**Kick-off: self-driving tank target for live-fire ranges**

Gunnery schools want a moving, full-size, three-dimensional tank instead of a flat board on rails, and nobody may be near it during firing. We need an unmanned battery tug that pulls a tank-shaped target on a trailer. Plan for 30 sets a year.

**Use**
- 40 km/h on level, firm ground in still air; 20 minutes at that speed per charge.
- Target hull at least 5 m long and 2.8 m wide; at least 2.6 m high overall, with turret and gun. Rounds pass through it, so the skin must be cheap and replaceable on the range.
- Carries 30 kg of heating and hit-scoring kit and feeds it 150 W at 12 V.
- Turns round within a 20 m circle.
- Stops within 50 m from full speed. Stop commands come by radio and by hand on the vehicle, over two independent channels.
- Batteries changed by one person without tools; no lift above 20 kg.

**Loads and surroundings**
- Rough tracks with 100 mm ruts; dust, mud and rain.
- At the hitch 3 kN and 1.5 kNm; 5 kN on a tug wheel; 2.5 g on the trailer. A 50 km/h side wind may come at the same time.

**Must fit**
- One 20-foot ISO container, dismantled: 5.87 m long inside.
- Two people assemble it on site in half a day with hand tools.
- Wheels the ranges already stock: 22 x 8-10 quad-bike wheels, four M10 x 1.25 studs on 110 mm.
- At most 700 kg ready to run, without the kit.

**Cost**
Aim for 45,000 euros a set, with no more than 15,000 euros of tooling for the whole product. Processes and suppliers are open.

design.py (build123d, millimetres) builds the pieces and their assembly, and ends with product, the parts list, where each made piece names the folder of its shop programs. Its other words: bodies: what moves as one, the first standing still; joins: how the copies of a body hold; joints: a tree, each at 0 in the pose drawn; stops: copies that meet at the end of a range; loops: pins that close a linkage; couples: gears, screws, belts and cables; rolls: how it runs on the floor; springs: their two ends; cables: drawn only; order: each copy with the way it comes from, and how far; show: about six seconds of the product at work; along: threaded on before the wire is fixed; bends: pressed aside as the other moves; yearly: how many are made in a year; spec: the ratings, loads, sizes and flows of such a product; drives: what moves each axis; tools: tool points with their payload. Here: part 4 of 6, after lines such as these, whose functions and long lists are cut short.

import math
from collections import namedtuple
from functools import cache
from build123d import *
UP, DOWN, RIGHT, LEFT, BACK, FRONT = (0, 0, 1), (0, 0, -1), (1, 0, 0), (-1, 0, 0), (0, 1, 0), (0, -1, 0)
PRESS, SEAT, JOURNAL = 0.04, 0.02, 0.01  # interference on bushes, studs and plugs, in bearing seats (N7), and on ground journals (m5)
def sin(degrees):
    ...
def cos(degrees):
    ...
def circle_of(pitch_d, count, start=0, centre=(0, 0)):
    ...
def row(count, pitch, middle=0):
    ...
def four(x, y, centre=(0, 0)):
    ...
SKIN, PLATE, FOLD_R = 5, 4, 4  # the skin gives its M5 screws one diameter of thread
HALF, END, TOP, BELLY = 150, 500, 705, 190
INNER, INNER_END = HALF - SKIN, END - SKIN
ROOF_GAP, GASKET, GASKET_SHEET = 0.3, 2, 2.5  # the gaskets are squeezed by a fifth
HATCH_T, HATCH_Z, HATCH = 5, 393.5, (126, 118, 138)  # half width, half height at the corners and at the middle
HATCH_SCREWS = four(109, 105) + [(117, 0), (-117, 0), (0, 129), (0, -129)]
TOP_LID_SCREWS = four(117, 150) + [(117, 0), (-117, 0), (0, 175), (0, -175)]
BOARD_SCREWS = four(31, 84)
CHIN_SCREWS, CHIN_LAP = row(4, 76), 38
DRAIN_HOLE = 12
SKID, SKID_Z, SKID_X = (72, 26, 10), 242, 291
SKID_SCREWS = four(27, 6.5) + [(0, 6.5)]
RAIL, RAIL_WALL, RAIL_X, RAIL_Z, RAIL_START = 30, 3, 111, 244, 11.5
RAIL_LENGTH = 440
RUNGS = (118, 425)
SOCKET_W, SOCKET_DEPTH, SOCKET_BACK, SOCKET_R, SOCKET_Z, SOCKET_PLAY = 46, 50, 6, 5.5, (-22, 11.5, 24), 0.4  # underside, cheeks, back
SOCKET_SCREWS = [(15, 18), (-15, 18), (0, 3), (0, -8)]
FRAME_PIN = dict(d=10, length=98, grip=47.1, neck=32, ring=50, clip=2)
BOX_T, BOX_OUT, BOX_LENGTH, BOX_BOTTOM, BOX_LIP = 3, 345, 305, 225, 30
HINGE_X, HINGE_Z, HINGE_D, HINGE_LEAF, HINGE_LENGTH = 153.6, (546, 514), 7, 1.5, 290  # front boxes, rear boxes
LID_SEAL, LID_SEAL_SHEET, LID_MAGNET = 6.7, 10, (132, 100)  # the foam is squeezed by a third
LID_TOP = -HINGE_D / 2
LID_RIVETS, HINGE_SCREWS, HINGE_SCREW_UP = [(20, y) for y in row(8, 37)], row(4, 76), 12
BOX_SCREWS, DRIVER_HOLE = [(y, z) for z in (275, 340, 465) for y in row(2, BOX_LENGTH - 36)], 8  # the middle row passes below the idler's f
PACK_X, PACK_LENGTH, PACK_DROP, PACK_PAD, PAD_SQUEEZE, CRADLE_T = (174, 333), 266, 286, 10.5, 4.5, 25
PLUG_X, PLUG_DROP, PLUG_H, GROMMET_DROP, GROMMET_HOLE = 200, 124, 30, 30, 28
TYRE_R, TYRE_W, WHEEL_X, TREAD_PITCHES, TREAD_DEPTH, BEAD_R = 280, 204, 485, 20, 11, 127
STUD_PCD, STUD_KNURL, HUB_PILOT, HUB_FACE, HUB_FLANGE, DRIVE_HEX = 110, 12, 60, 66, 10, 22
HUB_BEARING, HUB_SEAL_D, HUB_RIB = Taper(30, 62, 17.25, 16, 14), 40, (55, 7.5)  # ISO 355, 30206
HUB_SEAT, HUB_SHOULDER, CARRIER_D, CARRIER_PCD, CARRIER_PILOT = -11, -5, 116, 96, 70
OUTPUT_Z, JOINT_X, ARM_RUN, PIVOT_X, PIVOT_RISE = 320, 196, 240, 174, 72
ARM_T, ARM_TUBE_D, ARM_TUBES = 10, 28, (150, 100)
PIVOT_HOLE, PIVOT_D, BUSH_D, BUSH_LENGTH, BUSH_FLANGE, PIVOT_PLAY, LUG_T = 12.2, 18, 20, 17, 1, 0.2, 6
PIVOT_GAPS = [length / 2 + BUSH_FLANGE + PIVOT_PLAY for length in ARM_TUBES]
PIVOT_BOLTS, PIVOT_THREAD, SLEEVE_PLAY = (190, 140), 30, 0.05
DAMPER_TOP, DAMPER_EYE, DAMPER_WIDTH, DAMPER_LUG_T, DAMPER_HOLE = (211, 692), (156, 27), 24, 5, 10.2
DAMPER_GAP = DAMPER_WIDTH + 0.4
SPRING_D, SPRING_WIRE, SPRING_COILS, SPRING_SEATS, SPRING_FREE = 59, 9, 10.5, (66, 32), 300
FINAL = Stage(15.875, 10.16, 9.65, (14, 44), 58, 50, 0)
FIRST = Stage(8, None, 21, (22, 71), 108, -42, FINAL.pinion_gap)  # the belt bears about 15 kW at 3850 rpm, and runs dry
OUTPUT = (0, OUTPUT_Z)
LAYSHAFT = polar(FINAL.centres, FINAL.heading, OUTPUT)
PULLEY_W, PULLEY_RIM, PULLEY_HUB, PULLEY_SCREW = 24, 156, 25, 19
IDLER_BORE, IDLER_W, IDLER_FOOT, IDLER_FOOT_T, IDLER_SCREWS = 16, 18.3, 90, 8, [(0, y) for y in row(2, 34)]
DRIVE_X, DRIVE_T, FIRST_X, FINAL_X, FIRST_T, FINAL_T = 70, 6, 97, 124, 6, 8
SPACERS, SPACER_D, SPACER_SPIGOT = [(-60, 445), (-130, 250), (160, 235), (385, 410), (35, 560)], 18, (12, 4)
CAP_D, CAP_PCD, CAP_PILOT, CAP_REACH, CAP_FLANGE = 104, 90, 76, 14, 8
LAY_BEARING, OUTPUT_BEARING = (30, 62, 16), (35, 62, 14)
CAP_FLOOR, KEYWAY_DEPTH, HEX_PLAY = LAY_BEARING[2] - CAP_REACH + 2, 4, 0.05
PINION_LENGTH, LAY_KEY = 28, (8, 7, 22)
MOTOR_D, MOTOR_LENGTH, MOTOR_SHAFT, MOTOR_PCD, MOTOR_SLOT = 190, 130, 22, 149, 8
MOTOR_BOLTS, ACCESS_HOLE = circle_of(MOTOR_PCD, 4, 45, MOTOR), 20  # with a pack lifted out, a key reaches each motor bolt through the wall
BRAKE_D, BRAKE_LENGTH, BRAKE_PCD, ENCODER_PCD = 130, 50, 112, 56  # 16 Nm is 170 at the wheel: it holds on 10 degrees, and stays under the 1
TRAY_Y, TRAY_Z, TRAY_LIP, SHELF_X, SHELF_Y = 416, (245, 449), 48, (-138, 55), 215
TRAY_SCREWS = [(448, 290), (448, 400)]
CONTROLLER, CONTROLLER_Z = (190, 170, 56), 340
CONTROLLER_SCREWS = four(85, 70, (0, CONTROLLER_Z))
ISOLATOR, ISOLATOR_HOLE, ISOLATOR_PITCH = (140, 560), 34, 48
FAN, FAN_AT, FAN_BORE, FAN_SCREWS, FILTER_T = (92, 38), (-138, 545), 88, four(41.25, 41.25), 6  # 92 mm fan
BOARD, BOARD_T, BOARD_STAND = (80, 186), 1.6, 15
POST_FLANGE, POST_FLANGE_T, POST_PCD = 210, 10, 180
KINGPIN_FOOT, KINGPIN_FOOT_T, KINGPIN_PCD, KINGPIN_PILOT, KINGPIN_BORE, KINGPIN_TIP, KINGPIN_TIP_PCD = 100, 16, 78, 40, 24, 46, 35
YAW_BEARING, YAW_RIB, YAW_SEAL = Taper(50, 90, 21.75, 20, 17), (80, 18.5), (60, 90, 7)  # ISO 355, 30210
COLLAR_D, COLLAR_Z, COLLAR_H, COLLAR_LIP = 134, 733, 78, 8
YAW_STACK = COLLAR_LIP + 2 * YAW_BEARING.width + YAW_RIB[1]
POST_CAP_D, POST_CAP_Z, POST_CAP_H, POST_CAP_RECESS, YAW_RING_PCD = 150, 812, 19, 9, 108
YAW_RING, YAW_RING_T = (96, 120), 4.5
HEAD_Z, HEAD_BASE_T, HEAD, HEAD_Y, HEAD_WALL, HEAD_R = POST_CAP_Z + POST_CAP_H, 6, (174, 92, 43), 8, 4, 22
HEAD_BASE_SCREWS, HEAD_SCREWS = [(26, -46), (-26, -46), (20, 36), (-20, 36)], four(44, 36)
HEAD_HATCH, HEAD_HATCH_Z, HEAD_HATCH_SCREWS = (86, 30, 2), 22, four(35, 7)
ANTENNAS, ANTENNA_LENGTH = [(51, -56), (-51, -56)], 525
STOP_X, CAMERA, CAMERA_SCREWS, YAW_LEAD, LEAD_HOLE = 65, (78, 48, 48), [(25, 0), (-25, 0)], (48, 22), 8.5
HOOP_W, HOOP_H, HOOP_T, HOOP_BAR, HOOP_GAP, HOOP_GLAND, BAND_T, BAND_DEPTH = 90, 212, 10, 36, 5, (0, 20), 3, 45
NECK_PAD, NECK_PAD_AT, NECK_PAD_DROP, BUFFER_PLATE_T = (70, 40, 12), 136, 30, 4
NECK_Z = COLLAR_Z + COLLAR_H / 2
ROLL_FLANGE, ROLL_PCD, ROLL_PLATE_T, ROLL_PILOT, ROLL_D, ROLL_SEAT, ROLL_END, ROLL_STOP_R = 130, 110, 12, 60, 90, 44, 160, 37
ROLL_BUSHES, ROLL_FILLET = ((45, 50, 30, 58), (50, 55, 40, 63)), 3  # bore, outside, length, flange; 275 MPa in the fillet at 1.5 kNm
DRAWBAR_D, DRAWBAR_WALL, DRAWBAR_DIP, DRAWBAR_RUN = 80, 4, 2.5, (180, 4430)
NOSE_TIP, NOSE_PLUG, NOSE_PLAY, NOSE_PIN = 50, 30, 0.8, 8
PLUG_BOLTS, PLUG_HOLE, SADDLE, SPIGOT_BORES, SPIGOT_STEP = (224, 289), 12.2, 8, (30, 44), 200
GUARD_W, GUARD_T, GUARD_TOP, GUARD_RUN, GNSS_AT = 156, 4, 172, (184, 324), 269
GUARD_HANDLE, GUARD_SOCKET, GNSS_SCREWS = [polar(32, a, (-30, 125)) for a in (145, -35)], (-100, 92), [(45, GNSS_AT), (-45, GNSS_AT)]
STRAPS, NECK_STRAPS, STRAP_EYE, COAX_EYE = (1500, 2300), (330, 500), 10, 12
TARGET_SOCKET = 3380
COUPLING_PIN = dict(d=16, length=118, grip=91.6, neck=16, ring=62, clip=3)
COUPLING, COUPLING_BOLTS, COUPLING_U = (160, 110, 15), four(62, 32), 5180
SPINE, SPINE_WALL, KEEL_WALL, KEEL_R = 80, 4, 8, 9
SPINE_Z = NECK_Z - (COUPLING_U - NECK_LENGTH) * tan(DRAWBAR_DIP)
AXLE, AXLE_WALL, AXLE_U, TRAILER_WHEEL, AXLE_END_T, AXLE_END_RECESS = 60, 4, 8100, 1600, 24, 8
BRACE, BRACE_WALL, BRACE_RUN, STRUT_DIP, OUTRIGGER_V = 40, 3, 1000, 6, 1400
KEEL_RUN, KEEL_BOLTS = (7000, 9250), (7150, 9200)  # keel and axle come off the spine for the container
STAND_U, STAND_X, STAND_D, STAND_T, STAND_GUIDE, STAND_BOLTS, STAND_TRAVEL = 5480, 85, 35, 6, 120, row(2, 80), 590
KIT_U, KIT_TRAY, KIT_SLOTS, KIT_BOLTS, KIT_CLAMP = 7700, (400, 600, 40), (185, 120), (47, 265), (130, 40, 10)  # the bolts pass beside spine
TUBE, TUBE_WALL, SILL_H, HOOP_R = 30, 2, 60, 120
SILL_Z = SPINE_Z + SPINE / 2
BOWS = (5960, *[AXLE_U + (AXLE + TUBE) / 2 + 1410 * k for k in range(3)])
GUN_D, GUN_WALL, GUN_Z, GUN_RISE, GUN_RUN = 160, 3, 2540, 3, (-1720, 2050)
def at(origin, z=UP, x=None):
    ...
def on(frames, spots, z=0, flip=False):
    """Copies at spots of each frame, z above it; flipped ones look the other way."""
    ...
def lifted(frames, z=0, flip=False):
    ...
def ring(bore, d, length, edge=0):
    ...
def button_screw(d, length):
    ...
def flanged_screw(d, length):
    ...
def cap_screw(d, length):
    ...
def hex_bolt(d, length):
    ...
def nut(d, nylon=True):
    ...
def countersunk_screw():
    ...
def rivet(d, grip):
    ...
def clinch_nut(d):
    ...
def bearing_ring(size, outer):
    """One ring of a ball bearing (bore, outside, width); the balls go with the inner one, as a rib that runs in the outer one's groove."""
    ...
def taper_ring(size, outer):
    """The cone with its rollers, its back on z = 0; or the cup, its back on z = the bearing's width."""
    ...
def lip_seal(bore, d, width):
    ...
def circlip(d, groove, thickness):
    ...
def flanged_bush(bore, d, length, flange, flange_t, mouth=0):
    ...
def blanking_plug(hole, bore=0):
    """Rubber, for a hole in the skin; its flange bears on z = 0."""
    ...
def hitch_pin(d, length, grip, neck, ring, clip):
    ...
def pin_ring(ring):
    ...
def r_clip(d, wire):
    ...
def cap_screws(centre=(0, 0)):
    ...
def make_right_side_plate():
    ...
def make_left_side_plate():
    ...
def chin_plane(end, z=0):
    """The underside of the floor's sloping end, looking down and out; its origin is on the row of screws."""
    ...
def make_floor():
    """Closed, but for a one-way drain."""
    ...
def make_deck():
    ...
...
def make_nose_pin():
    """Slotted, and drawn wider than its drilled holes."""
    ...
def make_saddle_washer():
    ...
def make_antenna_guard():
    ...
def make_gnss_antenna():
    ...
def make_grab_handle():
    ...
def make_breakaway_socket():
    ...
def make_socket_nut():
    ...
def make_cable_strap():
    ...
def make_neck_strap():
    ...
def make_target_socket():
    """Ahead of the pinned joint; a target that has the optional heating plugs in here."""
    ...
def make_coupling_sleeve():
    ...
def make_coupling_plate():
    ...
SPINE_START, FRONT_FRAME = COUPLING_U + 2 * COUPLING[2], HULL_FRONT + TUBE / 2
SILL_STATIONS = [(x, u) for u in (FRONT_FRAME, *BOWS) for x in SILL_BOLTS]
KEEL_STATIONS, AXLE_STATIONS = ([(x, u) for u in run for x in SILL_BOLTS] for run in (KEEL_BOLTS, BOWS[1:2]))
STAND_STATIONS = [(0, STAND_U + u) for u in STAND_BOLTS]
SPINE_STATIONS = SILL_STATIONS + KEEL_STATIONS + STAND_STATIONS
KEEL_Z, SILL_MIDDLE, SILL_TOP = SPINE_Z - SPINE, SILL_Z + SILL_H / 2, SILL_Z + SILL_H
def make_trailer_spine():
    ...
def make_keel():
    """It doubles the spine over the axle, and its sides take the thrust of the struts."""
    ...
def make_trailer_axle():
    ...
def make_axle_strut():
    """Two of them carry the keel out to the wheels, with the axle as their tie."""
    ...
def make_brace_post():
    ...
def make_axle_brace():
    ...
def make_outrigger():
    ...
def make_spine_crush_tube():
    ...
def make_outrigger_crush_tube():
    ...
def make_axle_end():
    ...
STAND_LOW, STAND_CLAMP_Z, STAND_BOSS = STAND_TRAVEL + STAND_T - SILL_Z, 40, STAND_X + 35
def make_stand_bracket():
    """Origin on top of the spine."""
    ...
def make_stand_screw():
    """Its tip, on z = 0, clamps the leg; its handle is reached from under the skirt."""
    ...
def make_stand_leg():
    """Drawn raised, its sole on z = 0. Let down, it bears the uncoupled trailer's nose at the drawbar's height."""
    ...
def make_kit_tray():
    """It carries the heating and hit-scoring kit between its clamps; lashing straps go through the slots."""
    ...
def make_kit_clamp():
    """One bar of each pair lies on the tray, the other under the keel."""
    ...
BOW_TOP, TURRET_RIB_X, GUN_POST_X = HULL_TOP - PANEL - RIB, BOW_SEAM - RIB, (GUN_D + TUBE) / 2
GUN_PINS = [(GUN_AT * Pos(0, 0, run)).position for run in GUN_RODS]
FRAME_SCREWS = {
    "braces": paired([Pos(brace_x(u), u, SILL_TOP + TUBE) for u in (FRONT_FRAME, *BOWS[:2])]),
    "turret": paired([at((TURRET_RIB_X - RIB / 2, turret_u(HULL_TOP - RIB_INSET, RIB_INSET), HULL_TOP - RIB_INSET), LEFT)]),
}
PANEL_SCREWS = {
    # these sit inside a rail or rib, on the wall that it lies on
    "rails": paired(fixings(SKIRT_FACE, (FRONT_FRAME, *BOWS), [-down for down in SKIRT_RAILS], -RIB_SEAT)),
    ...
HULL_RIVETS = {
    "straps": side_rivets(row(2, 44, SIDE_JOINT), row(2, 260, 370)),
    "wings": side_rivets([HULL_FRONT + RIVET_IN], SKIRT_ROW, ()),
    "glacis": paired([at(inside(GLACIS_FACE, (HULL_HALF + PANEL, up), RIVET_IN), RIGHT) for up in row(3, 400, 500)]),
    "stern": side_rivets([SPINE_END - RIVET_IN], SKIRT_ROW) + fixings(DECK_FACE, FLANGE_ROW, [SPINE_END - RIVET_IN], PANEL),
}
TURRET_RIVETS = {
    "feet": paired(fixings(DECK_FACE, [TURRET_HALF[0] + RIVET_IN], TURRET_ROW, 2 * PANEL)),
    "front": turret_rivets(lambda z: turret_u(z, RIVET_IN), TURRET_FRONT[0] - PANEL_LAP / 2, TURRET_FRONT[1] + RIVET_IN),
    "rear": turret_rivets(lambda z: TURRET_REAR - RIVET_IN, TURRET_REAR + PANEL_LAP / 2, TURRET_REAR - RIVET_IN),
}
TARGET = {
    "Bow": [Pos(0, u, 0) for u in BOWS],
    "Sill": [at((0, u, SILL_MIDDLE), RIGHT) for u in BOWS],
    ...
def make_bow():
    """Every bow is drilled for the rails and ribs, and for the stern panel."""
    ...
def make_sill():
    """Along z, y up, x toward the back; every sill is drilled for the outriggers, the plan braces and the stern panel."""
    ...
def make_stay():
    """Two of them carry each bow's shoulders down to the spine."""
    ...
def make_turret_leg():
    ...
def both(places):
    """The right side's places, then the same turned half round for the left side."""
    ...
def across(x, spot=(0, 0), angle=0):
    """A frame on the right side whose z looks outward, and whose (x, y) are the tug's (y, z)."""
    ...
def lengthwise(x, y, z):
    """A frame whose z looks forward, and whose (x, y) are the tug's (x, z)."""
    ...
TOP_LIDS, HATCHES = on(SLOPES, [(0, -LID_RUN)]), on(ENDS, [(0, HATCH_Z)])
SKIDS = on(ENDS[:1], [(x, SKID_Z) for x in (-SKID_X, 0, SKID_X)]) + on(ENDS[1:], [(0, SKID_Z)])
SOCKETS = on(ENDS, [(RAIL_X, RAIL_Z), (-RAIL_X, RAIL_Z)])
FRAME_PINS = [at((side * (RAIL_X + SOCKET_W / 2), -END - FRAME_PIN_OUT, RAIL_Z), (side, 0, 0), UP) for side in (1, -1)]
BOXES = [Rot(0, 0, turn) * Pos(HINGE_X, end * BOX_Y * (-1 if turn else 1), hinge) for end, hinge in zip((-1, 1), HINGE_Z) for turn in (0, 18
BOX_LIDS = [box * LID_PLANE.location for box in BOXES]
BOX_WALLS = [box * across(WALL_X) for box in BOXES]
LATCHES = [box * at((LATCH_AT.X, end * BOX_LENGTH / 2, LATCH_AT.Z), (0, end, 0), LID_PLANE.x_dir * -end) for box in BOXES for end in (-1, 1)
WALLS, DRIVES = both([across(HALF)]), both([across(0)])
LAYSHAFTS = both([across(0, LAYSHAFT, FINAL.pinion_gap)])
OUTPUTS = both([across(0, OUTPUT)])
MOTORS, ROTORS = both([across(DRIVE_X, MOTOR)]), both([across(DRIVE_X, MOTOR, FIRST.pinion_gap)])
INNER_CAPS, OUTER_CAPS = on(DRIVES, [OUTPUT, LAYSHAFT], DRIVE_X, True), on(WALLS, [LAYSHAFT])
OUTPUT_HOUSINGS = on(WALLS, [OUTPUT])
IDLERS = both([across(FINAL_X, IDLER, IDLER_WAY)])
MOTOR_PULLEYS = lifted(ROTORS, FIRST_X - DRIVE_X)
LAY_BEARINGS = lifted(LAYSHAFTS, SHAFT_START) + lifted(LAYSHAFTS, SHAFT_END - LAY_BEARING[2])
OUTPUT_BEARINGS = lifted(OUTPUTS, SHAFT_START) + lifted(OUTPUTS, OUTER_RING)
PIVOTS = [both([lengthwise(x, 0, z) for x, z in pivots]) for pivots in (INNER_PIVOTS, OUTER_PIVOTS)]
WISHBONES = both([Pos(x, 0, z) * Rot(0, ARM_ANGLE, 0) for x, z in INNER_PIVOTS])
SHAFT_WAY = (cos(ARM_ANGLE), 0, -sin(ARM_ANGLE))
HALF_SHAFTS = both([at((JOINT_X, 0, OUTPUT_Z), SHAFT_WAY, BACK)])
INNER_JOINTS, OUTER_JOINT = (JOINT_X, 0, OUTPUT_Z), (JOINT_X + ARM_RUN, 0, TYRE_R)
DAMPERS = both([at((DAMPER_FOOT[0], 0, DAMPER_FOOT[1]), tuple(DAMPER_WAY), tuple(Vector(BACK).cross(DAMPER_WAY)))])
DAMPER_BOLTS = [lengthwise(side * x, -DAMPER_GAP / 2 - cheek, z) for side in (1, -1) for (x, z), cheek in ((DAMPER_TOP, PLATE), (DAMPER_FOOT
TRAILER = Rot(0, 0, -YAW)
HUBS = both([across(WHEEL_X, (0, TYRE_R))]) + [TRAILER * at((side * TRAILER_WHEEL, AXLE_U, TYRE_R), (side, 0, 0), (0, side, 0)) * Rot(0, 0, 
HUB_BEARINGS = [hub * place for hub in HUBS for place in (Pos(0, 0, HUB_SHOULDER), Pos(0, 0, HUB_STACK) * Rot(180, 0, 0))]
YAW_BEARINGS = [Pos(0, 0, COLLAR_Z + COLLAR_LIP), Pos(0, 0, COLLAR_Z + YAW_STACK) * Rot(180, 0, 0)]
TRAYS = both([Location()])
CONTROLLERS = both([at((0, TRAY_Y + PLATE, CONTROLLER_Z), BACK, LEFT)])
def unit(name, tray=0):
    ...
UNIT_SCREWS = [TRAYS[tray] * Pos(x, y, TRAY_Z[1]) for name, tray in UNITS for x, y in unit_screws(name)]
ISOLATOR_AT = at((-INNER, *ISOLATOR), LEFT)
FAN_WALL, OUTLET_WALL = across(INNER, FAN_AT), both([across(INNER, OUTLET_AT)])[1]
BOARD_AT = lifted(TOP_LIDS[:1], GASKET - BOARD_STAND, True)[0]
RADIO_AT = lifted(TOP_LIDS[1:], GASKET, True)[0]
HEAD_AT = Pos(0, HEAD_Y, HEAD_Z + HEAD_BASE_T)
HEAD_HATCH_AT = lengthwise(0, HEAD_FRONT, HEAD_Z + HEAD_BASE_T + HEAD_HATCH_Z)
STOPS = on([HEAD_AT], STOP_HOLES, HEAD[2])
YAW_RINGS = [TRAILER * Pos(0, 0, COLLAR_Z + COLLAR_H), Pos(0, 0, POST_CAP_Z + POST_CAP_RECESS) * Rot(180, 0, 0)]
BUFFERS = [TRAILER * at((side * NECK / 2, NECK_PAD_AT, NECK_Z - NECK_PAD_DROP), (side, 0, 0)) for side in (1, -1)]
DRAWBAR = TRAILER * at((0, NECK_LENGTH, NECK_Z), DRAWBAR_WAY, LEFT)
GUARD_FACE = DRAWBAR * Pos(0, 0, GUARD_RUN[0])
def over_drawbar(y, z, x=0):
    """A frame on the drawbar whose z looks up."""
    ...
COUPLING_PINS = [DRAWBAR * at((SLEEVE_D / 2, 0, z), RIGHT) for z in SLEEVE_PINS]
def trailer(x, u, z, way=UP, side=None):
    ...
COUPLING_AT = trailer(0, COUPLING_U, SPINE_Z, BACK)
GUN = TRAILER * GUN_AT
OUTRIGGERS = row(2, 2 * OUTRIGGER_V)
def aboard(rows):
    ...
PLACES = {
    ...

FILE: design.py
    "Chin screw": on([chin_plane(end).location for end in (-1, 1)], [(x, 0) for x in CHIN_SCREWS], SKIN),
    "End hatch gasket": HATCHES,
    "End hatch": lifted(HATCHES, GASKET),
    "End hatch screw": on(HATCHES, HATCH_SCREWS, GASKET + HATCH_T),
    "Top lid gasket": TOP_LIDS,
    "Top lid": lifted(TOP_LIDS, GASKET),
    "Top lid screw": on(TOP_LIDS, TOP_LID_SCREWS, GASKET + PLATE),
    "Skid block": SKIDS,
    "Skid screw": on(SKIDS, SKID_SCREWS, SKID[2]),
    "Frame socket": SOCKETS,
    "Socket screw": on(SOCKETS, SOCKET_SCREWS, SOCKET_BACK),
    "Frame rail": SOCKETS[:2],
    "Frame rung": [at((0, -END - run, RAIL_Z), RIGHT) for run in RUNGS],
    "Rail plug": lifted(SOCKETS[:2], RAIL_START + RAIL_LENGTH),
    "Frame pin": FRAME_PINS,
    "Frame pin ring": [pin * Pos(0, 0, FRAME_PIN["neck"]) * Rot(swing, 0, 0) for pin, swing in zip(FRAME_PINS, (-70, 0))],
    "Frame pin clip": lifted(FRAME_PINS, -FRAME_PIN["grip"]),

    "Right front box": BOXES[:1],
    "Left front box": BOXES[1:2],
    "Rear box": BOXES[2:],
    "Box floor": lifted(BOXES, -PACK_DROP),
    "Box screw": [place for wall, hinge in zip(BOX_WALLS, sorted(HINGE_Z * 2, reverse=True)) for place in on([wall], [(y, z - hinge) for y, z in BOX_SCREWS], BOX_T)],
    "Box lid": BOX_LIDS,
    "Lid seal": lifted(BOX_LIDS, LID_UNDER),
    "Pack pad": lifted(BOX_LIDS, LID_UNDER),
    "Hinge wall leaf": BOXES,
    "Hinge lid leaf": BOX_LIDS,
    "Hinge rivet": on(BOX_LIDS, LID_RIVETS, LID_TOP + HINGE_LEAF),
    "Hinge screw": on(BOX_WALLS, [(y, HINGE_SCREW_UP) for y in HINGE_SCREWS], HINGE_LEAF),
    "Lid latch": LATCHES,
    "Latch screw": lifted(LATCHES, 10),
    "Latch clinch nut": lifted(LATCHES, -BOX_T, True),
    "Skid clinch nut": on([SKIDS[2], SKIDS[0]], SKID_SCREWS, -BOX_T, True),
    "Lid magnet": [wall * Pos(toward * LID_MAGNET[0], LID_MAGNET[1]) for wall, toward in zip(BOX_WALLS, (1, -1, -1, 1))],
    "Pack cradle": lifted(BOXES, -PACK_DROP),
    "Battery pack": BOXES,
    "Battery plug": on(BOXES, [(PLUG_X - HINGE_X, 0)], -PLUG_DROP),
    "Grommet": on(BOX_WALLS, [(0, -GROMMET_DROP)]),

    "Drive plate": lifted(DRIVES, DRIVE_X),
    "Drive spacer": on(DRIVES, SPACERS, DRIVE_X + DRIVE_T),
    "Inner spacer screw": on(DRIVES, SPACERS, DRIVE_X, True),
    "Outer spacer screw": on(WALLS, SPACERS),
    "Bearing cap": INNER_CAPS + OUTER_CAPS,
    "Output housing": OUTPUT_HOUSINGS,
    "Inner cap screw": on(INNER_CAPS, cap_screws(), CAP_FLANGE),
    "Outer cap screw": on(OUTER_CAPS + OUTPUT_HOUSINGS, cap_screws(), CAP_FLANGE),
    "Lay bearing inner": LAY_BEARINGS,
    "Lay bearing outer": LAY_BEARINGS,
    "Output bearing inner": OUTPUT_BEARINGS,
    "Output bearing outer": OUTPUT_BEARINGS,
    "Output seal": lifted(OUTPUT_HOUSINGS, 1),
    "Layshaft": LAYSHAFTS,
    "Lay pulley": lifted(LAYSHAFTS, FIRST_X),
    "Lay pulley screw": on(LAYSHAFTS, WHEEL_SCREWS, FIRST_X + FIRST_T / 2),
    "Lay key": [shaft * at((LAY_BEARING[0] / 2 - KEYWAY_DEPTH, 0, LAY_KEY_Z), RIGHT, UP) for shaft in LAYSHAFTS],
    "Lay pinion": [shaft * Pos(0, 0, FINAL_X) * Rot(180, 0, 0) for shaft in LAYSHAFTS],
    "Pinion spacer": lifted(LAYSHAFTS, PINION_START + PINION_LENGTH),
    "Output shaft": OUTPUTS,
    "Final wheel": lifted(OUTPUTS, FINAL_X),
    "Final wheel screw": on(OUTPUTS, WHEEL_SCREWS, FINAL_X + FINAL_T / 2),
    "Belt": both([across(FIRST_X, LAYSHAFT, FIRST.heading)]),
    "Final chain": both([across(FINAL_X, OUTPUT, FINAL.heading)]),
    "Idler post": IDLERS,
    "Idler race": lifted(IDLERS, -IDLER_W / 2),
    "Idler sprocket": [idler * Rot(0, 0, 180) for idler in IDLERS],
    "Idler circlip": lifted(IDLERS, -IDLER_W / 2, True),
    "Idler screw": on(IDLERS, IDLER_SCREWS, IDLER_WALL + SKIN),
    "Motor": MOTORS,
    "Motor rotor": ROTORS,
    "Motor bolt": on(MOTORS, circle_of(MOTOR_PCD, 4, 45), DRIVE_T),
    "Access plug": on(WALLS, MOTOR_BOLTS),
    "Motor pulley": MOTOR_PULLEYS,
    "Pulley set screw": [place * at((MOTOR_SHAFT / 2 + 10.5, 0, PULLEY_SCREW), RIGHT) for place in MOTOR_PULLEYS],
    "Brake": MOTORS,
    "Brake disc": ROTORS,
    "Brake screw": [motor * Pos(x, y, MOTOR_TAIL) * Rot(0, 180, 0) for motor in MOTORS for x, y in circle_of(BRAKE_PCD, 3, 90)],
    "Encoder magnet": lifted(ROTORS, MOTOR_TAIL - 4),
    "Motor encoder": MOTORS,
    "Encoder screw": on(MOTORS, circle_of(ENCODER_PCD, 2, 90), MOTOR_TAIL - 4, True),

    "Wishbone plate": WISHBONES,
    "Inner pivot tube": PIVOTS[0],
    "Outer pivot tube": PIVOTS[1],
    "Damper lug": [arm * lengthwise(DAMPER_EYE[0], y, DAMPER_EYE[1]) for arm in WISHBONES[::2] for y in row(2, DAMPER_GAP + DAMPER_LUG_T)],
    "Pivot bush": [pivot * Rot(turn, 0, 0) * Pos(0, 0, length / 2) for pair in zip(*PIVOTS) for pivot, length in zip(pair, ARM_TUBES) for turn in (0, 180)],
    "Inner pivot sleeve": PIVOTS[0],
    "Outer pivot sleeve": PIVOTS[1],
    "Inner pivot bolt": lifted(PIVOTS[0], PIVOT_GAPS[0] + LUG_T),
    "Outer pivot bolt": lifted(PIVOTS[1], PIVOT_GAPS[1] + LUG_T),
    "Inner pivot nut": lifted(PIVOTS[0], -PIVOT_GAPS[0] - LUG_T, True),
    "Outer pivot nut": lifted(PIVOTS[1], -PIVOT_GAPS[1] - LUG_T, True),
    "Upright": HUBS[:2],
    "Damper body": DAMPERS,
    "Damper rod": DAMPERS,
    "Bump rubber": DAMPERS,
    "Spring collar": lifted(DAMPERS, SPRING_SEATS[0] - 10),
    "Damper spring": lifted(DAMPERS, SPRING_SEATS[0]),
    "Damper bolt": DAMPER_BOLTS,
    "Damper nut": [bolt * Pos(0, 0, 2 * bolt.position.Y) * Rot(0, 180, 0) for bolt in DAMPER_BOLTS],
    "Inner yoke": both([across(JOINT_X, OUTPUT)]),
    "Joint cross": both([at(point, SHAFT_WAY, BACK) for point in (INNER_JOINTS, OUTER_JOINT)]),
    "Half shaft": HALF_SHAFTS,
    "Outer yoke": HUBS[:2],

    "Hub carrier": HUBS,
    "Carrier screw": on(HUBS[:2], CARRIER_SCREWS, HUB_SEAT - LUG_T, True),
    "Hub cone": HUB_BEARINGS,
    "Hub cup": HUB_BEARINGS,
    "Hub cone spacer": lifted(HUBS, HUB_SHOULDER + HUB_BEARING.cone),
    "Inner hub seal": lifted(HUBS, HUB_SHOULDER - 1, True),
    "Outer hub seal": lifted(HUBS, 40.5),
    "Wheel hub": HUBS,
    "Wheel stud": on(HUBS, circle_of(STUD_PCD, 4, 45), HUB_FACE - HUB_FLANGE, True),
    "Axle nut": lifted(HUBS, HUB_FACE + 4),
    "Rim": HUBS,
    "Tyre": HUBS,
    "Wheel nut": on(HUBS, circle_of(STUD_PCD, 4, 45), HUB_FACE + 4),

    "Equipment tray": TRAYS,
    "Tray clinch nut": both([across(side * (INNER - PLATE), spot) * Rot(0, 180 * (side > 0), 0) for side in (1, -1) for spot in TRAY_SCREWS] + [lengthwise(x, TRAY_Y, z) for x, z in CONTROLLER_SCREWS]),
    "Shelf clinch nut": lifted(UNIT_SCREWS, -PLATE, True),
    "Tray screw": both([at((side * HALF, *spot), (side, 0, 0)) for side in (1, -1) for spot in TRAY_SCREWS]),
    "Motor controller": CONTROLLERS,
    "Controller screw": on(CONTROLLERS, [(x, z - CONTROLLER_Z) for x, z in CONTROLLER_SCREWS], 8),
    "Bus bar": [unit("plus"), unit("minus")],
    "Main fuse": [unit("fuse")],
    "Contactor": [unit("contactor")],
    "Converter": [unit("plus", 1)],
    "Navigation computer": [unit("fuse", 1)],
    "Shelf screw": lifted(UNIT_SCREWS, 6),
    "Isolator": [ISOLATOR_AT],
    "Isolator screw": on([ISOLATOR_AT], circle_of(ISOLATOR_PITCH / cos(45), 4, 45), SKIN),
    "Fan": [FAN_WALL],
    "Fan filter": lifted([FAN_WALL, OUTLET_WALL], SKIN),
    "Fan screw": on([FAN_WALL], FAN_SCREWS, SKIN + FILTER_T),
    "Outlet screw": on([OUTLET_WALL], FAN_SCREWS, SKIN + FILTER_T),
    "Control board": [BOARD_AT],
    "Board spacer": on(TOP_LIDS[:1], BOARD_SCREWS, GASKET - BOARD_STAND),
    "Board screw": on([BOARD_AT], BOARD_SCREWS, BOARD_T),
    "Radio": [RADIO_AT],
    "Lid unit screw": on(TOP_LIDS, BOARD_SCREWS, GASKET + PLATE),

    "Post flange": [Pos(0, 0, TOP)],
    "Post screw": on([Pos(0, 0, KINGPIN_Z)], circle_of(POST_PCD, 8)),
    "Kingpin": [Pos(0, 0, KINGPIN_Z)],
    "Kingpin screw": on([Pos(0, 0, TOP)], circle_of(KINGPIN_PCD, 8, 22.5), flip=True),
    "Yaw collar": [trailer(0, 0, COLLAR_Z)],
    "Yaw seal": [trailer(0, 0, COLLAR_Z + COLLAR_LIP - 0.5, DOWN)],
    "Yaw cone": YAW_BEARINGS,
    "Yaw cup": YAW_BEARINGS,
    "Yaw cone spacer": [Pos(0, 0, COLLAR_Z + COLLAR_LIP + YAW_BEARING.cone)],
    "Yaw lock nut": [Pos(0, 0, COLLAR_Z + YAW_STACK)],
    "Yaw encoder rotor": YAW_RINGS[:1],
    "Yaw encoder stator": YAW_RINGS[1:],
    "Yaw encoder screw": on(YAW_RINGS, circle_of(YAW_RING_PCD, 3, 30), YAW_RING_T),
    "Yaw V ring": YAW_RINGS[:1],
    "Post cap": [Pos(0, 0, POST_CAP_Z)],
    "Post cap screw": on([Pos(0, 0, HEAD_Z)], circle_of(KINGPIN_TIP_PCD, 4, 45)),
    "Head base": [Pos(0, 0, HEAD_Z)],
    "Head base screw": on([Pos(0, 0, HEAD_Z)], HEAD_BASE_SCREWS, HEAD_BASE_T),
    "Head": [HEAD_AT],
    "Head screw": on([HEAD_AT], HEAD_SCREWS, HEAD[2] - HEAD_SINK),
    "Cable bush": on([lengthwise(0, HEAD_FRONT, HEAD_Z + HEAD_BASE_T)], HEAD_COAX) + on([at((0, HEAD_REAR, HEAD_Z + HEAD_BASE_T), BACK, LEFT)], HEAD_COAX[1:]) + on([Pos(0, 0, HEAD_Z)], [YAW_LEAD], HEAD_BASE_T),
    "Head hatch": [HEAD_HATCH_AT],
    "Head hatch screw": on([HEAD_HATCH_AT], HEAD_HATCH_SCREWS, HEAD_HATCH[2]),
    "Guard hoop": [lengthwise(0, HOOP_BACK, HEAD_Z + HEAD_BASE_T)],
    "Hoop band": [Pos(0, HOOP_BACK, HEAD_Z + HEAD_BASE_T + HOOP_H)],
    "Gland": on([at((0, HEAD_REAR, HEAD_Z + HEAD_BASE_T), BACK, LEFT)], [HOOP_GLAND]),
    "Antenna": on([Pos(0, 0, HEAD_Z)], ANTENNAS, HEAD_BASE_T),
    "Stop switch": STOPS,
    "Stop button": STOPS,
    "Camera": lifted([HEAD_AT], HEAD[2]),
    "Camera screw": on([HEAD_AT], CAMERA_SCREWS, HEAD[2] - HEAD_WALL, True),
    "Neck": [trailer(0, 0, NECK_Z, BACK, LEFT)],
    "Neck strap": [trailer(0, u, NECK_Z, BACK, LEFT) for u in NECK_STRAPS],
    "Yaw buffer": lifted(BUFFERS, BUFFER_PLATE_T),
    "Buffer plate": BUFFERS + lifted(BUFFERS, BUFFER_PLATE_T + NECK_PAD[2]),
    "Neck plate": [DRAWBAR],
    "Roll housing": [DRAWBAR],
    "Roll housing screw": on([DRAWBAR], ROLL_SCREWS, ROLL_PLATE_T + 12),
    "Grease cup": [DRAWBAR * at((-ROLL_D / 2, 0, GREASE_AT), LEFT)],
    "Front roll bush": lifted([DRAWBAR], ROLL_SEAT, True),
    "Rear roll bush": lifted([DRAWBAR], ROLL_END),
    "Roll spigot": [DRAWBAR],
    "Roll stop pin": on([DRAWBAR], ROLL_PINS, ROLL_COLLAR - 9),
    "Roll washer": lifted([DRAWBAR], ROLL_FRONT, True),
    "Roll nut": lifted([DRAWBAR], ROLL_FRONT - ROLL_WASHER_T, True),
    "Drawbar": [DRAWBAR],
    "Drawbar nose": lifted([DRAWBAR], DRAWBAR_RUN[1]),
    "Nose pin": [DRAWBAR * at((-DRAWBAR_D / 2, 0, DRAWBAR_RUN[1] - NOSE_PLUG / 2), RIGHT)],
    "Torsion bar": [DRAWBAR],
    "Torsion anchor": lifted([DRAWBAR], ANCHOR_AT),
    "Saddle washer": [over_drawbar(0, z) * Rot(0, 0, 90) * Rot(turn, 0, 0) for z in (*PLUG_BOLTS, *(ANCHOR_AT + z for z in ANCHOR_BOLTS)) for turn in (0, 180)],
    "Drawbar bolt": [over_drawbar(DRAWBAR_D / 2 + SADDLE + GUARD_T, z) for z in PLUG_BOLTS] + lifted([over_drawbar(-DRAWBAR_D / 2 - SADDLE, z) for z in PLUG_BOLTS], flip=True),
    "Anchor bolt": [over_drawbar(DRAWBAR_D / 2 + SADDLE, ANCHOR_AT + z) for z in ANCHOR_BOLTS],
    "Anchor nut": lifted([over_drawbar(-DRAWBAR_D / 2 - SADDLE, ANCHOR_AT + z) for z in ANCHOR_BOLTS], flip=True),
    "Antenna guard": [DRAWBAR],
    "GNSS antenna": [over_drawbar(GUARD_TOP, GNSS_AT)],
    "GNSS screw": lifted([over_drawbar(GUARD_TOP - GUARD_T, z, x) for x, z in GNSS_SCREWS], flip=True),
    "Grab handle": [GUARD_FACE * Pos(*[(a + b) / 2 for a, b in zip(*GUARD_HANDLE)]) * Rot(0, 0, -35) * Rot(180, 0, 0)],
    "Handle screw": on([GUARD_FACE], GUARD_HANDLE, GUARD_T),
    "Breakaway socket": on([GUARD_FACE], [GUARD_SOCKET], flip=True),
    "Socket nut": on([GUARD_FACE], [GUARD_SOCKET], GUARD_T),
    "Cable strap": [DRAWBAR * Pos(0, 0, z) for z in STRAPS],
    "Target socket": lifted([DRAWBAR], TARGET_SOCKET),
    "Coupling sleeve": [DRAWBAR],
    "Coupling plate": lifted([COUPLING_AT]) + lifted([COUPLING_AT], COUPLING[2]),
    "Coupling bolt": on([COUPLING_AT], COUPLING_BOLTS, flip=True),
    "Coupling nut": on([COUPLING_AT], COUPLING_BOLTS, 2 * COUPLING[2]),
    "Coupling pin": COUPLING_PINS,
    "Coupling pin ring": lifted(COUPLING_PINS, COUPLING_PIN["neck"]),
    "Coupling pin clip": lifted(COUPLING_PINS, -COUPLING_PIN["grip"]),

    "Trailer spine": [trailer(0, SPINE_START, SPINE_Z, BACK)],
    "Keel": [trailer(0, KEEL_RUN[0], KEEL_Z, BACK)],
    "Trailer axle": [trailer(0, AXLE_U, TYRE_R, RIGHT)],
    "Axle strut": [trailer(side * SPINE / 2, AXLE_U, KEEL_Z, (side * cos(STRUT_DIP), 0, -sin(STRUT_DIP)), (-side * sin(STRUT_DIP), 0, -cos(STRUT_DIP))) for side in (1, -1)],
    "Brace post": [trailer(0, AXLE_U - AXLE / 2 - BRACE_RUN, TYRE_R - AXLE / 2)],
    "Axle brace": [trailer(side * AXLE / 2, AXLE_U - AXLE / 2 - BRACE_RUN, TYRE_R, (side * cos(45), sin(45), 0), (side * cos(45), -sin(45), 0)) for side in (1, -1)],
    "Outrigger": [trailer(x, AXLE_U, TYRE_R + AXLE / 2) for x in OUTRIGGERS],
    "Spine crush tube": [trailer(x, u, SILL_Z, DOWN) for x, u in SPINE_STATIONS] + [trailer(x, u, KEEL_Z + SPINE / 2, DOWN) for x, u in KEEL_STATIONS + AXLE_STATIONS],
    "Outrigger crush tube": [trailer(x, AXLE_U + AXLE / 2, SILL_MIDDLE, FRONT) for x in OUTRIGGERS],
    "Outrigger bolt": [trailer(x, AXLE_U - AXLE / 2, SILL_MIDDLE, FRONT) for x in OUTRIGGERS],
    "Outrigger nut": [trailer(x, BOWS[1] + TUBE / 2, SILL_MIDDLE, BACK) for x in OUTRIGGERS],
    "Keel bolt": [trailer(x, u, SILL_Z) for x, u in KEEL_STATIONS],
    "Axle bolt": [trailer(x, u, SILL_TOP) for x, u in AXLE_STATIONS],
    "Keel nut": [trailer(x, u, KEEL_Z - SPINE / 2, DOWN) for x, u in KEEL_STATIONS + AXLE_STATIONS],
    "Axle end": HUBS[2:],
    "Axle end screw": on(HUBS[2:], CARRIER_SCREWS, HUB_SEAT - AXLE_END_T, True),
    "Trailer stub axle": HUBS[2:],
    "Stand bracket": [trailer(0, STAND_U, SILL_Z)],
    "Stand leg": [trailer(STAND_X, STAND_U, STAND_TRAVEL)],
    "Stand screw": [trailer(STAND_X + STAND_D / 2, STAND_U, SILL_Z + STAND_CLAMP_Z, RIGHT, UP)],
    "Stand bolt": [trailer(x, u, SILL_Z + STAND_T) for x, u in STAND_STATIONS],
    "Stand nut": [trailer(x, u, SILL_Z - SPINE, DOWN) for x, u in STAND_STATIONS],
    "Kit tray": [trailer(0, KIT_U, SILL_Z)],
    "Kit clamp": [trailer(0, u, z, way) for z, way in ((SILL_Z + PLATE, UP), (KEEL_Z - SPINE / 2, DOWN)) for u in row(2, 2 * KIT_BOLTS[1], KIT_U)],
    "Kit bolt": [trailer(x, u, SILL_Z + PLATE + KIT_CLAMP[2]) for x, u in four(*KIT_BOLTS, (0, KIT_U))],
    "Kit nut": [trailer(x, u, KEEL_Z - SPINE / 2 - KIT_CLAMP[2], DOWN) for x, u in four(*KIT_BOLTS, (0, KIT_U))],

    **{name: [TRAILER * place for place in places] for name, places in TARGET.items()},
    "Sill crush tube": [trailer(x, u, SILL_Z) for x, u in SILL_STATIONS],
    "Cross crush tube": [trailer(x, BOWS[1] - TUBE / 2, SILL_MIDDLE, BACK) for x in OUTRIGGERS] + [trailer(side * GUN_D / 2, pin.Y, pin.Z, (side, 0, 0)) for pin in GUN_PINS[::-1] for side in (1, -1)],
    "Sill bolt": [trailer(x, u, SILL_TOP) for x, u in SILL_STATIONS if u != BOWS[1]],
    "Sill nut": [trailer(x, u, SILL_Z - SPINE, DOWN) for x, u in SILL_STATIONS if u != BOWS[1]],
    "Frame screw": aboard(FRAME_SCREWS),
    "Panel screw": aboard(PANEL_SCREWS),
    "Hull rivet": aboard(HULL_RIVETS),
    "Turret rivet": aboard(TURRET_RIVETS),
    "Gun barrel": [GUN],
    "Barrel crush tube": [trailer(-GUN_D / 2, pin.Y, pin.Z, RIGHT) for pin in GUN_PINS],
    "Fume extractor": lifted([GUN], 760),
    "Muzzle cap": lifted([GUN], GUN_RUN[1]),
    "Gun rod": [trailer(125, pin.Y, pin.Z, RIGHT) for pin in GUN_PINS],
    "Gun nut": [trailer(side * (GUN_POST_X + TUBE / 2), pin.Y, pin.Z, (side, 0, 0)) for pin in GUN_PINS for side in (1, -1)],
}


def copies_of(name, piece):
    return [place * piece for place in PLACES[name]]

if __name__ == "__main__":
    assembly = Compound(children=[
        *copies_of("Right side plate", make_right_side_plate()),  # Right side plate
        *copies_of("Left side plate", make_left_side_plate()),  # Left side plate
        *copies_of("Floor", make_floor()),  # Floor
        *copies_of("Drain valve", blanking_plug(DRAIN_HOLE, 2)),  # Drain valve
        *copies_of("Deck", make_deck()),  # Deck
        *copies_of("Bulkhead", make_bulkhead()),  # Bulkhead
        *copies_of("Bulkhead grommet", make_bulkhead_grommet()),  # Bulkhead grommet
        *copies_of("Deck gusset", make_deck_gusset()),  # Deck gusset
        *copies_of("Ear doubler", make_ear_doubler()),  # Ear doubler
        *copies_of("Roof ledge", make_roof_ledge()),  # Roof ledge
        *copies_of("Pivot bracket", make_pivot_bracket()),  # Pivot bracket
        *copies_of("Damper cheek", make_damper_cheek()),  # Damper cheek
        *copies_of("Damper bridge", make_damper_bridge()),  # Damper bridge
        *copies_of("Roof", make_roof()),  # Roof
        *copies_of("Roof screw", button_screw(5, 10)),  # Roof screw
        *copies_of("End plate", make_end_plate()),  # End plate
        *copies_of("Corner bracket", make_corner_bracket()),  # Corner bracket
        *copies_of("Corner screw", button_screw(5, 10)),  # Corner screw
        *copies_of("Chin screw", button_screw(5, 10)),  # Chin screw
        *copies_of("End hatch gasket", make_end_hatch_gasket()),  # End hatch gasket
        *copies_of("End hatch", make_end_hatch()),  # End hatch
        *copies_of("End hatch screw", button_screw(5, 12)),  # End hatch screw
        *copies_of("Top lid gasket", make_top_lid_gasket()),  # Top lid gasket
        *copies_of("Top lid", make_top_lid()),  # Top lid
        *copies_of("Top lid screw", button_screw(5, 12)),  # Top lid screw
        *copies_of("Skid block", make_skid_block()),  # Skid block
        *copies_of("Skid screw", button_screw(5, 16)),  # Skid screw
        *copies_of("Frame socket", make_frame_socket()),  # Frame socket
        *copies_of("Socket screw", button_screw(5, 12)),  # Socket screw
        *copies_of("Frame rail", make_frame_rail()),  # Frame rail
        *copies_of("Frame rung", make_frame_rung()),  # Frame rung
        *copies_of("Rail plug", make_rail_plug()),  # Rail plug
        *copies_of("Frame pin", hitch_pin(**FRAME_PIN)),  # Frame pin
        *copies_of("Frame pin ring", pin_ring(FRAME_PIN["ring"])),  # Frame pin ring
        *copies_of("Frame pin clip", r_clip(FRAME_PIN["d"], FRAME_PIN["clip"])),  # Frame pin clip
        *copies_of("Right front box", make_right_front_box()),  # Right front box
        *copies_of("Left front box", make_left_front_box()),  # Left front box
        *copies_of("Rear box", make_rear_box()),  # Rear box
        *copies_of("Box floor", make_box_floor()),  # Box floor
        *copies_of("Box screw", button_screw(5, 8)),  # Box screw
        *copies_of("Box lid", make_box_lid()),  # Box lid
        *copies_of("Lid seal", make_lid_seal()),  # Lid seal
        *copies_of("Pack pad", make_pack_pad()),  # Pack pad
        *copies_of("Hinge wall leaf", hinge_leaf(False)),  # Hinge wall leaf
        *copies_of("Hinge lid leaf", hinge_leaf(True)),  # Hinge lid leaf
        *copies_of("Hinge rivet", rivet(4, BOX_T + HINGE_LEAF)),  # Hinge rivet
        *copies_of("Hinge screw", button_screw(4, 6)),  # Hinge screw
        *copies_of("Lid latch", make_lid_latch()),  # Lid latch
        *copies_of("Latch screw", button_screw(5, 16)),  # Latch screw
        *copies_of("Latch clinch nut", clinch_nut(5)),  # Latch clinch nut
        *copies_of("Skid clinch nut", clinch_nut(5)),  # Skid clinch nut
        *copies_of("Lid magnet", magnet(20, 3)),  # Lid magnet
        *copies_of("Pack cradle", make_pack_cradle()),  # Pack cradle
        *copies_of("Battery pack", make_battery_pack()),  # Battery pack
        *copies_of("Battery plug", make_battery_plug()),  # Battery plug
        *copies_of("Grommet", make_grommet()),  # Grommet
        *copies_of("Drive plate", make_drive_plate()),  # Drive plate
        *copies_of("Drive spacer", make_drive_spacer()),  # Drive spacer
        *copies_of("Inner spacer screw", flanged_screw(8, 16)),  # Inner spacer screw
        *copies_of("Outer spacer screw", flanged_screw(8, 16)),  # Outer spacer screw
        *copies_of("Bearing cap", make_bearing_cap()),  # Bearing cap
        *copies_of("Output housing", make_output_housing()),  # Output housing
        *copies_of("Inner cap screw", cap_screw(5, 14)),  # Inner cap screw
        *copies_of("Outer cap screw", cap_screw(5, 14)),  # Outer cap screw
        *copies_of("Lay bearing inner", bearing_ring(LAY_BEARING, False)),  # Lay bearing inner
        *copies_of("Lay bearing outer", bearing_ring(LAY_BEARING, True)),  # Lay bearing outer
        *copies_of("Output bearing inner", bearing_ring(OUTPUT_BEARING, False)),  # Output bearing inner
        *copies_of("Output bearing outer", bearing_ring(OUTPUT_BEARING, True)),  # Output bearing outer
        *copies_of("Output seal", lip_seal(OUTPUT_BEARING[0], 52, 7)),  # Output seal
        *copies_of("Layshaft", make_layshaft()),  # Layshaft
        *copies_of("Lay pulley", make_lay_pulley()),  # Lay pulley
        *copies_of("Lay pulley screw", button_screw(8, 14)),  # Lay pulley screw
        *copies_of("Lay key", make_lay_key()),  # Lay key
        *copies_of("Lay pinion", make_lay_pinion()),  # Lay pinion
        *copies_of("Pinion spacer", make_pinion_spacer()),  # Pinion spacer
        *copies_of("Output shaft", make_output_shaft()),  # Output shaft
        *copies_of("Final wheel", make_final_wheel()),  # Final wheel
        *copies_of("Final wheel screw", button_screw(8, 16)),  # Final wheel screw
        *copies_of("Belt", make_belt()),  # Belt
        *copies_of("Final chain", make_final_chain()),  # Final chain
        *copies_of("Idler post", make_idler_post()),  # Idler post
        *copies_of("Idler race", ring(IDLER_BORE, IDLER_RACE, IDLER_W, 0.5)),  # Idler race
        *copies_of("Idler sprocket", make_idler_sprocket()),  # Idler sprocket
        *copies_of("Idler circlip", circlip(*IDLER_CLIP)),  # Idler circlip
        *copies_of("Idler screw", flanged_screw(8, 16)),  # Idler screw
        *copies_of("Motor", make_motor()),  # Motor
        *copies_of("Motor rotor", make_motor_rotor()),  # Motor rotor
        *copies_of("Motor bolt", flanged_screw(10, 20)),  # Motor bolt
        *copies_of("Access plug", blanking_plug(ACCESS_HOLE)),  # Access plug
        *copies_of("Motor pulley", make_motor_pulley()),  # Motor pulley
        *copies_of("Pulley set screw", make_set_screw()),  # Pulley set screw
        *copies_of("Brake", make_brake()),  # Brake
        *copies_of("Brake disc", make_brake_disc()),  # Brake disc
        *copies_of("Brake screw", cap_screw(6, 60)),  # Brake screw
        *copies_of("Encoder magnet", magnet(12, 4)),  # Encoder magnet
        *copies_of("Motor encoder", make_motor_encoder()),  # Motor encoder
        *copies_of("Encoder screw", cap_screw(4, 10)),  # Encoder screw
        *copies_of("Wishbone plate", make_wishbone_plate()),  # Wishbone plate
        *copies_of("Inner pivot tube", make_inner_pivot_tube()),  # Inner pivot tube
        *copies_of("Outer pivot tube", make_outer_pivot_tube()),  # Outer pivot tube
        *copies_of("Damper lug", make_damper_lug()),  # Damper lug
        *copies_of("Pivot bush", flanged_bush(PIVOT_D, BUSH_D + PRESS, BUSH_LENGTH, 26, BUSH_FLANGE)),  # Pivot bush
        *copies_of("Inner pivot sleeve", make_inner_pivot_sleeve()),  # Inner pivot sleeve
        *copies_of("Outer pivot sleeve", make_outer_pivot_sleeve()),  # Outer pivot sleeve
        *copies_of("Inner pivot bolt", hex_bolt(12, PIVOT_BOLTS[0])),  # Inner pivot bolt
        *copies_of("Outer pivot bolt", hex_bolt(12, PIVOT_BOLTS[1])),  # Outer pivot bolt
        *copies_of("Inner pivot nut", nut(12)),  # Inner pivot nut
        *copies_of("Outer pivot nut", nut(12)),  # Outer pivot nut
        *copies_of("Upright", make_upright()),  # Upright
        *copies_of("Damper body", make_damper_body()),  # Damper body
        *copies_of("Damper rod", make_damper_rod()),  # Damper rod
        *copies_of("Bump rubber", make_bump_rubber()),  # Bump rubber
        *copies_of("Spring collar", make_spring_collar()),  # Spring collar
        *copies_of("Damper spring", make_damper_spring()),  # Damper spring
        *copies_of("Damper bolt", hex_bolt(10, 50)),  # Damper bolt
        *copies_of("Damper nut", nut(10)),  # Damper nut
        *copies_of("Inner yoke", make_inner_yoke()),  # Inner yoke
        *copies_of("Joint cross", make_joint_cross()),  # Joint cross
        *copies_of("Half shaft", make_half_shaft()),  # Half shaft
        *copies_of("Outer yoke", make_outer_yoke()),  # Outer yoke
        *copies_of("Hub carrier", make_hub_carrier()),  # Hub carrier
        *copies_of("Carrier screw", cap_screw(10, 16)),  # Carrier screw
        *copies_of("Hub cone", taper_ring(HUB_BEARING, False)),  # Hub cone
        *copies_of("Hub cup", taper_ring(HUB_BEARING, True)),  # Hub cup
        *copies_of("Hub cone spacer", make_hub_cone_spacer()),  # Hub cone spacer
        *copies_of("Inner hub seal", lip_seal(HUB_SEAL_D, HUB_BEARING.d, 7)),  # Inner hub seal
        *copies_of("Outer hub seal", lip_seal(HUB_SEAL_D, HUB_BEARING.d, 7)),  # Outer hub seal
        *copies_of("Wheel hub", make_wheel_hub()),  # Wheel hub
        *copies_of("Wheel stud", make_wheel_stud()),  # Wheel stud
        *copies_of("Axle nut", nut(20)),  # Axle nut
        *copies_of("Rim", make_rim()),  # Rim
        *copies_of("Tyre", make_tyre()),  # Tyre
        *copies_of("Wheel nut", nut(10, nylon=False)),  # Wheel nut
        *copies_of("Equipment tray", make_equipment_tray()),  # Equipment tray
        *copies_of("Tray clinch nut", clinch_nut(6)),  # Tray clinch nut
        *copies_of("Shelf clinch nut", clinch_nut(5)),  # Shelf clinch nut
        *copies_of("Tray screw", button_screw(6, 14)),  # Tray screw
        *copies_of("Motor controller", make_motor_controller()),  # Motor controller
        *copies_of("Controller screw", cap_screw(6, 16)),  # Controller screw
        *copies_of("Bus bar", make_bus_bar()),  # Bus bar
        *copies_of("Main fuse", make_main_fuse()),  # Main fuse
        *copies_of("Contactor", make_contactor()),  # Contactor
        *copies_of("Converter", make_converter()),  # Converter
        *copies_of("Navigation computer", make_navigation_computer()),  # Navigation computer
        *copies_of("Shelf screw", cap_screw(5, 12)),  # Shelf screw
        *copies_of("Isolator", make_isolator()),  # Isolator
        *copies_of("Isolator screw", button_screw(5, 12)),  # Isolator screw
        *copies_of("Fan", make_fan()),  # Fan
        *copies_of("Fan filter", make_fan_filter()),  # Fan filter
        *copies_of("Fan screw", button_screw(4, 16)),  # Fan screw
        *copies_of("Outlet screw", button_screw(4, 12)),  # Outlet screw
        *copies_of("Control board", make_control_board()),  # Control board
        *copies_of("Board spacer", make_board_spacer()),  # Board spacer
        *copies_of("Board screw", button_screw(4, 6)),  # Board screw
        *copies_of("Radio", make_radio()),  # Radio
        *copies_of("Lid unit screw", button_screw(4, 10)),  # Lid unit screw
        *copies_of("Post flange", make_post_flange()),  # Post flange
        *copies_of("Post screw", button_screw(10, 25)),  # Post screw
        *copies_of("Kingpin", make_kingpin()),  # Kingpin
        *copies_of("Kingpin screw", cap_screw(10, 25)),  # Kingpin screw
        *copies_of("Yaw collar", make_yaw_collar()),  # Yaw collar
        *copies_of("Yaw seal", lip_seal(*YAW_SEAL)),  # Yaw seal
        *copies_of("Yaw cone", taper_ring(YAW_BEARING, False)),  # Yaw cone
        *copies_of("Yaw cup", taper_ring(YAW_BEARING, True)),  # Yaw cup
        *copies_of("Yaw cone spacer", make_yaw_cone_spacer()),  # Yaw cone spacer
        *copies_of("Yaw lock nut", make_yaw_lock_nut()),  # Yaw lock nut
        *copies_of("Yaw encoder rotor", make_yaw_ring()),  # Yaw encoder rotor
        *copies_of("Yaw encoder stator", make_yaw_ring()),  # Yaw encoder stator
        *copies_of("Yaw encoder screw", countersunk_screw()),  # Yaw encoder screw
        *copies_of("Yaw V ring", make_yaw_v_ring()),  # Yaw V ring
        *copies_of("Post cap", make_post_cap()),  # Post cap
        *copies_of("Post cap screw", cap_screw(5, 16)),  # Post cap screw
        *copies_of("Head base", make_head_base()),  # Head base
        *copies_of("Head base screw", button_screw(8, 14)),  # Head base screw
        *copies_of("Head", make_head()),  # Head
        *copies_of("Head screw", cap_screw(5, 45)),  # Head screw
        *copies_of("Cable bush", flanged_bush(5.4, LEAD_HOLE + PRESS, 7, 11, 1)),  # Cable bush
        *copies_of("Head hatch", make_head_hatch()),  # Head hatch
        *copies_of("Head hatch screw", button_screw(4, 6)),  # Head hatch screw
        *copies_of("Guard hoop", make_guard_hoop()),  # Guard hoop
        *copies_of("Hoop band", make_hoop_band()),  # Hoop band
        *copies_of("Gland", make_gland()),  # Gland
        *copies_of("Antenna", make_antenna()),  # Antenna
        *copies_of("Stop switch", make_stop_switch()),  # Stop switch
        *copies_of("Stop button", make_stop_button()),  # Stop button
        *copies_of("Camera", make_camera()),  # Camera
        *copies_of("Camera screw", button_screw(4, 8)),  # Camera screw
        *copies_of("Neck", make_neck()),  # Neck
        *copies_of("Neck strap", make_neck_strap()),  # Neck strap
        *copies_of("Yaw buffer", make_yaw_buffer()),  # Yaw buffer
        *copies_of("Buffer plate", make_buffer_plate()),  # Buffer plate
        *copies_of("Neck plate", make_neck_plate()),  # Neck plate
        *copies_of("Roll housing", make_roll_housing()),  # Roll housing
        *copies_of("Roll housing screw", cap_screw(10, 25)),  # Roll housing screw
        *copies_of("Grease cup", make_grease_cup()),  # Grease cup
        *copies_of("Front roll bush", roll_bush(*ROLL_BUSHES[0])),  # Front roll bush
        *copies_of("Rear roll bush", roll_bush(*ROLL_BUSHES[1])),  # Rear roll bush
        *copies_of("Roll spigot", make_roll_spigot()),  # Roll spigot
        *copies_of("Roll stop pin", make_stop_pin()),  # Roll stop pin
        *copies_of("Roll washer", make_roll_washer()),  # Roll washer
        *copies_of("Roll nut", make_roll_nut()),  # Roll nut
        *copies_of("Drawbar", make_drawbar()),  # Drawbar
        *copies_of("Drawbar nose", make_drawbar_nose()),  # Drawbar nose
        *copies_of("Nose pin", make_nose_pin()),  # Nose pin
        *copies_of("Torsion bar", make_torsion_bar()),  # Torsion bar
        *copies_of("Torsion anchor", make_torsion_anchor()),  # Torsion anchor
        *copies_of("Saddle washer", make_saddle_washer()),  # Saddle washer
        *copies_of("Drawbar bolt", hex_bolt(12, 30)),  # Drawbar bolt
        *copies_of("Anchor bolt", hex_bolt(12, 120)),  # Anchor bolt
        *copies_of("Anchor nut", nut(12)),  # Anchor nut
        *copies_of("Antenna guard", make_antenna_guard()),  # Antenna guard
        *copies_of("GNSS antenna", make_gnss_antenna()),  # GNSS antenna
        *copies_of("GNSS screw", button_screw(5, 10)),  # GNSS screw
        *copies_of("Grab handle", make_grab_handle()),  # Grab handle
        *copies_of("Handle screw", button_screw(5, 10)),  # Handle screw
        *copies_of("Breakaway socket", make_breakaway_socket()),  # Breakaway socket
        *copies_of("Socket nut", make_socket_nut()),  # Socket nut
        *copies_of("Cable strap", make_cable_strap()),  # Cable strap
        *copies_of("Target socket", make_target_socket()),  # Target socket
        *copies_of("Coupling sleeve", make_coupling_sleeve()),  # Coupling sleeve
        *copies_of("Coupling plate", make_coupling_plate()),  # Coupling plate
        *copies_of("Coupling bolt", hex_bolt(12, 45)),  # Coupling bolt
        *copies_of("Coupling nut", nut(12)),  # Coupling nut
        *copies_of("Coupling pin", hitch_pin(**COUPLING_PIN)),  # Coupling pin
        *copies_of("Coupling pin ring", pin_ring(COUPLING_PIN["ring"])),  # Coupling pin ring
        *copies_of("Coupling pin clip", r_clip(COUPLING_PIN["d"], COUPLING_PIN["clip"])),  # Coupling pin clip
        *copies_of("Trailer spine", make_trailer_spine()),  # Trailer spine
        *copies_of("Keel", make_keel()),  # Keel
        *copies_of("Trailer axle", make_trailer_axle()),  # Trailer axle
        *copies_of("Axle strut", make_axle_strut()),  # Axle strut
        *copies_of("Brace post", make_brace_post()),  # Brace post
        *copies_of("Axle brace", make_axle_brace()),  # Axle brace
        *copies_of("Outrigger", make_outrigger()),  # Outrigger
        *copies_of("Spine crush tube", make_spine_crush_tube()),  # Spine crush tube
        *copies_of("Outrigger crush tube", make_outrigger_crush_tube()),  # Outrigger crush tube
        *copies_of("Outrigger bolt", hex_bolt(10, 110)),  # Outrigger bolt
        *copies_of("Outrigger nut", nut(10)),  # Outrigger nut
        *copies_of("Keel bolt", hex_bolt(10, 180)),  # Keel bolt
        *copies_of("Axle bolt", hex_bolt(10, 240)),  # Axle bolt
        *copies_of("Keel nut", nut(10)),  # Keel nut
        *copies_of("Axle end", make_axle_end()),  # Axle end
        *copies_of("Axle end screw", cap_screw(10, 35)),  # Axle end screw
        *copies_of("Trailer stub axle", make_trailer_stub_axle()),  # Trailer stub axle
        *copies_of("Stand bracket", make_stand_bracket()),  # Stand bracket
        *copies_of("Stand leg", make_stand_leg()),  # Stand leg
        *copies_of("Stand screw", make_stand_screw()),  # Stand screw
        *copies_of("Stand bolt", hex_bolt(10, 100)),  # Stand bolt
        *copies_of("Stand nut", nut(10)),  # Stand nut
        *copies_of("Kit tray", make_kit_tray()),  # Kit tray
        *copies_of("Kit clamp", make_kit_clamp()),  # Kit clamp
        *copies_of("Kit bolt", hex_bolt(10, 200)),  # Kit bolt
        *copies_of("Kit nut", nut(10)),  # Kit nut
        *copies_of("Bow", make_bow()),  # Bow
        *copies_of("Sill", make_sill()),  # Sill
        *copies_of("Stay", make_stay()),  # Stay
        *copies_of("Turret leg", make_turret_leg()),  # Turret leg
